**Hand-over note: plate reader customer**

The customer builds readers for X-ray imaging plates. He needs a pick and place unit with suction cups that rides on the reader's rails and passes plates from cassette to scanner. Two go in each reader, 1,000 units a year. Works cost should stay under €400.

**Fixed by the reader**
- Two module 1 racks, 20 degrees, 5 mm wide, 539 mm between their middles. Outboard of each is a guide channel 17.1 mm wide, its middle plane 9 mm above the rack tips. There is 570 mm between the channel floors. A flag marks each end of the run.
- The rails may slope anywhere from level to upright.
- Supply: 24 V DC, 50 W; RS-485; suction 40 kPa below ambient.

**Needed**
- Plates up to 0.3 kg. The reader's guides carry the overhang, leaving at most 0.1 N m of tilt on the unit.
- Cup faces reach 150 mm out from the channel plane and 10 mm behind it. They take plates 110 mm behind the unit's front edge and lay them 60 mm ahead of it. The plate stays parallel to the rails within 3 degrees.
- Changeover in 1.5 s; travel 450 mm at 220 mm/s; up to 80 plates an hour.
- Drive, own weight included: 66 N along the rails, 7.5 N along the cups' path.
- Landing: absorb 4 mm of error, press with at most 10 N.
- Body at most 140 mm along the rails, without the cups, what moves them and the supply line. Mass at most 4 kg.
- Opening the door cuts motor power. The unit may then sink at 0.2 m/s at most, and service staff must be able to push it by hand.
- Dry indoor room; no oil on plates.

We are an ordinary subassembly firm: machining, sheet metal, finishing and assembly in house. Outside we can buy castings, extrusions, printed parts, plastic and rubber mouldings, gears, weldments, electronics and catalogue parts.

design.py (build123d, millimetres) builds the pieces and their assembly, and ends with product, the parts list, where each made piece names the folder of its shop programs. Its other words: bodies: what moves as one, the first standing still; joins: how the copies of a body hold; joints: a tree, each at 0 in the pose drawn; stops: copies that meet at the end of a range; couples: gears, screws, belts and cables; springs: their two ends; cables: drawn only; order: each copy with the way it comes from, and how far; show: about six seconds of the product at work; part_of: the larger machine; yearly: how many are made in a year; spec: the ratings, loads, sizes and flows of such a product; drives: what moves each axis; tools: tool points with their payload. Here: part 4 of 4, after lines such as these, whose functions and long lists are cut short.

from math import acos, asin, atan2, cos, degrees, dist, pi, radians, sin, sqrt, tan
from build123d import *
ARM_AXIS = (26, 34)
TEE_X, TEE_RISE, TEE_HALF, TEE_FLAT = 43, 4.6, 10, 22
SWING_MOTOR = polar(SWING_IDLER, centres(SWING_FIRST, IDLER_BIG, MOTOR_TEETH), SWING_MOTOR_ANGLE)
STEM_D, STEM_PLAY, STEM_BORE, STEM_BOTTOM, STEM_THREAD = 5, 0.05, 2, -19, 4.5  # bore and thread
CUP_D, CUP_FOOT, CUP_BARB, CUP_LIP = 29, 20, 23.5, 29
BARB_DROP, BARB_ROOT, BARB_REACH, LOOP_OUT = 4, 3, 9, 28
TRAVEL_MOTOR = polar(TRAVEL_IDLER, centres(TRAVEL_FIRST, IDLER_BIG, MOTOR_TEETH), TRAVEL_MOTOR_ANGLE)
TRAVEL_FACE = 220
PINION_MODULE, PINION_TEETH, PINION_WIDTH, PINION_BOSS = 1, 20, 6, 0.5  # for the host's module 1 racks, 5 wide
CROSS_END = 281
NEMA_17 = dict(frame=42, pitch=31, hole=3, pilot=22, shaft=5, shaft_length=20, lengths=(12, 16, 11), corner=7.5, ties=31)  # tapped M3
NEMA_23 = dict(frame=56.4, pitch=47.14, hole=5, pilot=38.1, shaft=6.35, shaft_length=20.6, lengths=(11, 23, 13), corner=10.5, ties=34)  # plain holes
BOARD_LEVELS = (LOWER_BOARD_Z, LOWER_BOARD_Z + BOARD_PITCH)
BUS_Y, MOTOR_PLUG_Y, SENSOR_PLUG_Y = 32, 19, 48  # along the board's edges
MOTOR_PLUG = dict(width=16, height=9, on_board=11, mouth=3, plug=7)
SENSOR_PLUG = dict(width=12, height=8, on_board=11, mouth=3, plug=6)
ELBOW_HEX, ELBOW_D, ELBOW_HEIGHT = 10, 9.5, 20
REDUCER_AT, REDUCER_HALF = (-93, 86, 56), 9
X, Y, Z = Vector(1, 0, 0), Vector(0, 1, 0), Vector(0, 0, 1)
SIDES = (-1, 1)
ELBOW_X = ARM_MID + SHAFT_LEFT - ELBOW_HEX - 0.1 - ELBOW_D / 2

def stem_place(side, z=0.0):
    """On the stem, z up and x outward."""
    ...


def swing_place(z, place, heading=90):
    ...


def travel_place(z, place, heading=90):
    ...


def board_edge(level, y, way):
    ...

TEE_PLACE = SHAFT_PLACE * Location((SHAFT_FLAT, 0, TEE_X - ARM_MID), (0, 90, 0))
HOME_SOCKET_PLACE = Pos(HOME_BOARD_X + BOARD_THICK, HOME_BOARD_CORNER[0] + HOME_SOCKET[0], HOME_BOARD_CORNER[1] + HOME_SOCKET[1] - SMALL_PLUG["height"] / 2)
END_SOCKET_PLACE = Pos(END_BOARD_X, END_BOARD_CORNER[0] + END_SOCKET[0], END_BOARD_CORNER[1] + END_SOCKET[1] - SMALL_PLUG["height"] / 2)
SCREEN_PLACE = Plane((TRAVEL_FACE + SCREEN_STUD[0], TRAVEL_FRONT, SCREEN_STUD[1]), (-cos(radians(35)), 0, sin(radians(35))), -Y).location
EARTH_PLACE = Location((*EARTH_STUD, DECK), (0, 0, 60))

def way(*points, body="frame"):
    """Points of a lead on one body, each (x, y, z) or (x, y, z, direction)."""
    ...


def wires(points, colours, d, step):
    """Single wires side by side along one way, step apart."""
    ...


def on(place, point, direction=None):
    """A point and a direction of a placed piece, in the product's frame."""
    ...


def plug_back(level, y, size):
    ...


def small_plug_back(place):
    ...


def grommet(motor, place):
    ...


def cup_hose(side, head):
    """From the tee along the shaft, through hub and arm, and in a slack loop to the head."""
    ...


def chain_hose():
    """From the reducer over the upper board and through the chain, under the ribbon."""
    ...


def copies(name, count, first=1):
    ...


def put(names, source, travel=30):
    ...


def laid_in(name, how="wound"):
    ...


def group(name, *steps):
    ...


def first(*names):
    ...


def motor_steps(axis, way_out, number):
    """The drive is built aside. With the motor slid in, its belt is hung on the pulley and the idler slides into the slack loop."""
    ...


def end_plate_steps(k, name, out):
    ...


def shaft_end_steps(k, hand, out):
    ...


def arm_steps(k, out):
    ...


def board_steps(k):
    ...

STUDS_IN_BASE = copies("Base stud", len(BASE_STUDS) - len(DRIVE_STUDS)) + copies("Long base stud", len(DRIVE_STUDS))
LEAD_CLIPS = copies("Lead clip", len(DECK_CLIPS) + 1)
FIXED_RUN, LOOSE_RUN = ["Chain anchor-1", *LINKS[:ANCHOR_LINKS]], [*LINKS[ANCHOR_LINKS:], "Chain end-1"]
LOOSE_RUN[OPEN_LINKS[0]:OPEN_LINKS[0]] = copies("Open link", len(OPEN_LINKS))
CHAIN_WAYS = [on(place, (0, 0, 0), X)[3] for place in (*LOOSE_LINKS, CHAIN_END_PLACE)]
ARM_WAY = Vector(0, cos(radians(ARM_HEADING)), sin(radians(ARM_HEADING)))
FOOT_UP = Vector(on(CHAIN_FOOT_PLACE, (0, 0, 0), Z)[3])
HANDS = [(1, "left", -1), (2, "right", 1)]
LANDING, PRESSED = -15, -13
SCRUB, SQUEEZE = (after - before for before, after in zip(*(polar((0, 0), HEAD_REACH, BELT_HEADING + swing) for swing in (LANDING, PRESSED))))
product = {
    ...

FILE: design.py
    "tools": [{"on": f"Suction cup-{k}", "at": list(on(stem_place(side), (0, 0, CUP_LIP))), "payload_kg": 0.15} for k, _, side in HANDS],
    # Rails, all from the host through the host plug and the ribbon to J1 of both boards:
    #   24 V motors, 2 A in all on four wires, cut by the host's door interlock; on each board a 3 A fuse, a soft start and a 28 V clamp
    #   24 V logic, 0.2 A, which stays on; fused 0.5 A on each board, which makes its own 5 V, 0.1 A
    #   ground on five wires, an RS-485 pair and the interlock's state
    # Upper board: its bridges drive the swing motor (capped at 0.73 A, four wires); the home fork reaches its input by three wires.
    # Lower board: its bridges drive the travel motor (capped at 0.64 A, screened cable); both end forks reach its inputs by a four-core cable.
    # The screen is earthed at both ends. There is no holding brake, encoder, fan or stop button on the carriage. When the motor rail fails,
    # with or without the logic rail, each motor's own current switches in 12 ohm on its board: the carriage sinks at about 0.13 m/s,
    # the arms sink onto their stop (with a plate they drop onto it), and the host homes both axes again.
    "cables": [
        *wires([plug_back(BOARD_LEVELS[1], MOTOR_PLUG_Y, MOTOR_PLUG), (-68, 37, 41), (-65, 56, 20), (-54, 77, 10), (-27, 89.3, 5.5, X), (15, 89.3, 5.5, X), (33, 89, 14), (47, 91, 18),
                grommet(NEMA_17, swing_place(0, SWING_MOTOR))], ("white", "black", "white", "grey"), 1.4, (0, 0, 1.5)),
        *wires([plug_back(BOARD_LEVELS[1], SENSOR_PLUG_Y, SENSOR_PLUG), (-68, 66, 44), (-65, 78, 28), (-52, 88, 14), (-27, 90.9, 5.5, X), (15, 90.9, 5.5, X), (33, 90.6, 13), (56, 90, 12.4, X),
                (101, 90, 12.4, X), (116, 86, 17), (127, 76, 32), (128, 63, 45), small_plug_back(HOME_SOCKET_PLACE)], ("#d98a5a", "white", "#b5483a"), 1.4, (0, 0, 1.5)),
        {"d": 4, "finish": "#a9a896 plastic", "through": way(
            plug_back(BOARD_LEVELS[0], MOTOR_PLUG_Y, MOTOR_PLUG), (-62, 41, 12), (-60, 64, 6), (-48, 87, 4), (-27, 93.8, 4.6, X), (15, 93.8, 4.6, X), (35, 93.5, 12.3), (56, 92.9, 12.1, X),
            (134, 92.7, 12.1, X), (152, 88.5, 14), (168, 89, 19), grommet(NEMA_23, travel_place(0, TRAVEL_MOTOR)))},
        {"d": 3, "finish": "#a9a896 plastic", "through": way(
            plug_back(BOARD_LEVELS[0], SENSOR_PLUG_Y, SENSOR_PLUG), (-67, 63, 11), (-76, 71, 4.5), (-103, 78, 4.1, -X), (-214, 78, 4.1, -X),
            (-232, 82, 9), (-236, 90, 24), (-241, 103, 32), small_plug_back(END_SOCKET_PLACE))},
        {"d": 2.5, "finish": "#b9bcb0 plastic", "through": way(
            (TRAVEL_FACE - sum(NEMA_23["lengths"]), 70, 28, -X), (168, 60, 33), (168, 36, 39), (174, 15, 43), (191, 9, 49), on(SCREEN_PLACE, (14.5, 0, 1.9), -X))},
        {"d": 1.6, "finish": "white plastic", "through": way(on(board_edge(BOARD_LEVELS[0], MOTOR_PLUG_Y, 1), (10, -5, 4.5), X), (-60, 23, 16), (-53, 32, 12), (-61, 34, 5), on(EARTH_PLACE, (14.5, 0, 1.9), -X))},
        chain_hose(),
        {"d": 4, "finish": "white plastic", "through": way(
            (REDUCER_AT[0] + 2, *REDUCER_AT[1:], X), (REDUCER_AT[0] + REDUCER_HALF, *REDUCER_AT[1:], X), (-70, 79, 60.5), (-62, 61, 66), (-60, 41, 70), (ELBOW_X, ARM_AXIS[0], ARM_AXIS[1] + ELBOW_HEIGHT + 2.2, -Z))},
        *[cup_hose(side, f"{hand} cup") for _, hand, side in HANDS],
    ],
    # The belts are endless. Those round the arm shaft and the cross shaft are hung over it before it is bolted down;
    # each is run on slack at its "wound" step, and then tensioned by its slots or its eccentric
    "order": [
        first("Base-1"), put(STUDS_IN_BASE + copies("Board standoff", 4), -Z), put(copies("Cover nut", 2), -Y),
        put("Label-1", -Y), put(LEAD_CLIPS[:-1], Z),
        end_plate_steps(1, "Left", -X), end_plate_steps(2, "Right", X),
        group("cross shaft", first("Cross shaft-1"), put("Cross pulley-1", X, 50), put("Set screw-1", Z),
              *[step for k, hand, side in HANDS for step in shaft_end_steps(k, hand, side * X)]),
        put("@cross shaft", Z, 60), put(copies("Foot nut", 4), Z, 60),
        group("end board", first("End board-1"), put(copies("End fork", 2), -X), put("Small socket-2", X)),
        put("@end board", -X), put(copies("End board screw", 2), -X), put("Small plug-2", X, 10),
        motor_steps("Swing", -X, 1), put("@swing drive", Z, 80),
        put(["Sensor bracket-1", "Cable guard-1"], Z, 60), put(copies("Foot nut", 6, 5), Z, 70), put(LEAD_CLIPS[-1], -Y, 5),
        group("home sensor", first("Home board-1"), put("Home fork-1", -X), put("Small socket-1", X)),
        {"put": ["@home sensor"], "path": [[0, 0, -2], [25, 0, 0]]}, put("Fork screw-1", Z), put("Small plug-1", X, 10),
        *[group(f"bracket {k}", first(f"Shaft bracket-{k}"), put(copies("Flange nut", 2, 2 * k - 1), -side * X),
                put(f"Fixed pulley-{k}", side * X), *[put(copies(name, 2, 2 * k - 1), side * X) for name in ("Flange washer", "Flange screw")]) for k, _, side in HANDS],
        *arm_steps(1, -X), *arm_steps(2, X),
        group("arms", first("Arm shaft-1"), put("Shaft plug-1", X), put("Air tee-1", ARM_WAY), put("Home cam-1", X, 90), put("@arm 1", -X, 70), put("@arm 2", X, 70),
              *[step for k, _, side in HANDS for step in (
                  put(f"@bracket {k}", side * X), put([f"Arm bearing outer-{k}", f"Arm bearing inner-{k}"], side * X),
                  put(f"Arm shim-{k}", side * X), put(f"Arm clip-{k}", Z), laid_in(f"Head belt-{k}"))]),
        put("@arms", Z, 80), put(copies("Foot nut", 4, 11), Z, 60),
        laid_in("Arm belt-1"), put(["Swivel stem-1", "Swivel body-1", "Swivel collar-1"], -X),
        motor_steps("Travel", X, 2), put("@travel drive", Z, 80), put(copies("Foot nut", 2, 15), Z, 80), laid_in("Cross belt-1"),
        put("Ring terminal-2", -Y), put("Screen screw-1", -Y), put("Ring terminal-1", Z), put("Earth nut-1", Z),
        put(["Cover post-1", "Catch spacer-1", *copies("Shelf spacer", 2)], Z, 60), put("Board catch-1", Z, 50), put("Catch nut-1", Z, 50),
        board_steps(1), board_steps(2), put("@board 1", Z, 60), put(copies("Board post", 4), Z, 50),
        put("Chain shelf-1", Z), put("Chain anchor-1", Z), put(copies("Anchor screw", 2), Z),
        put("Board catch-2", Z), put("Catch screw-1", Z), put("@board 2", Z, 40), put("Board clip-1", -Y, 10),
        put(copies("Bus plug", 2), -X, 10), put(copies("Motor plug", 2) + copies("Sensor plug", 2), X, 8),
        *[put(name, Y, 12) for name in FIXED_RUN[1:]],
        group("loose chain", first(LOOSE_RUN[0]), *[put(name, source, 12) for name, source in zip(LOOSE_RUN[1:], CHAIN_WAYS[1:])]), put("@loose chain", Y),
        group("chain foot", first("Chain foot-1"), put(copies("Chain foot nut", 2), -FOOT_UP)),
        put("@chain foot", -FOOT_UP, 10), put(copies("Chain foot screw", 2), FOOT_UP),
        laid_in("Ribbon-1", "threaded"), put("Anchor pad-1", Z), *[laid_in(f"{name}-1", "tied") for name in ("Anchor tie", "End tie", "Cable tie", "Chain strap")],
        put("Host plug-1", Z), put(["Reducer-1", "Hose coupling-1"], Z),
    ],
    "show": [
        {"move": {"swing": LANDING}, "seconds": 0.7},
        {"move": {"swing": PRESSED, "travel": degrees(2 * SCRUB / (PINION_MODULE * PINION_TEETH)), "left give": SQUEEZE, "right give": SQUEEZE}, "seconds": 0.4},
        {"move": {"swing": LANDING, "travel": 0, "left give": 0, "right give": 0}, "seconds": 0.4},
        {"move": {"swing": 125, "travel": 1440}, "seconds": 2.2},
        {"move": {"swing": 0, "travel": 0}, "seconds": 2.2},
    ],
    "spec": {"grams": 3500, "volts": 24, "watts": 50, "size": [2 * CROSS_END, None, None],
             "loads": [{"joint": "swing", "newton_metres": 0.9}, {"joint": "travel", "newton_metres": 0.66}],
             "mates": [["Swing bracket-1", "NEMA 17"], ["Travel bracket-1", "NEMA 23"]],
             # the vacuum's way between the hoses: swivel elbow, hollow shaft and tee; then elbow, stem and cup
             "flows": [{"of": "air", "bar": 0.4, "bore": 1.8, "in": [ELBOW_X, ARM_AXIS[0], ARM_AXIS[1] + ELBOW_HEIGHT], "out": list(on(TEE_PLACE, (TEE_HALF - 1, 0, TEE_RISE)))},
                       *[{"of": "air", "bar": 0.4, "bore": 1.8, "in": list(on(stem_place(side), (BARB_REACH - 1, 0, STEM_BOTTOM - BARB_DROP))),
                          "out": list(on(stem_place(side), (0, 0, CUP_BARB + 1)))} for side in SIDES]]},
}
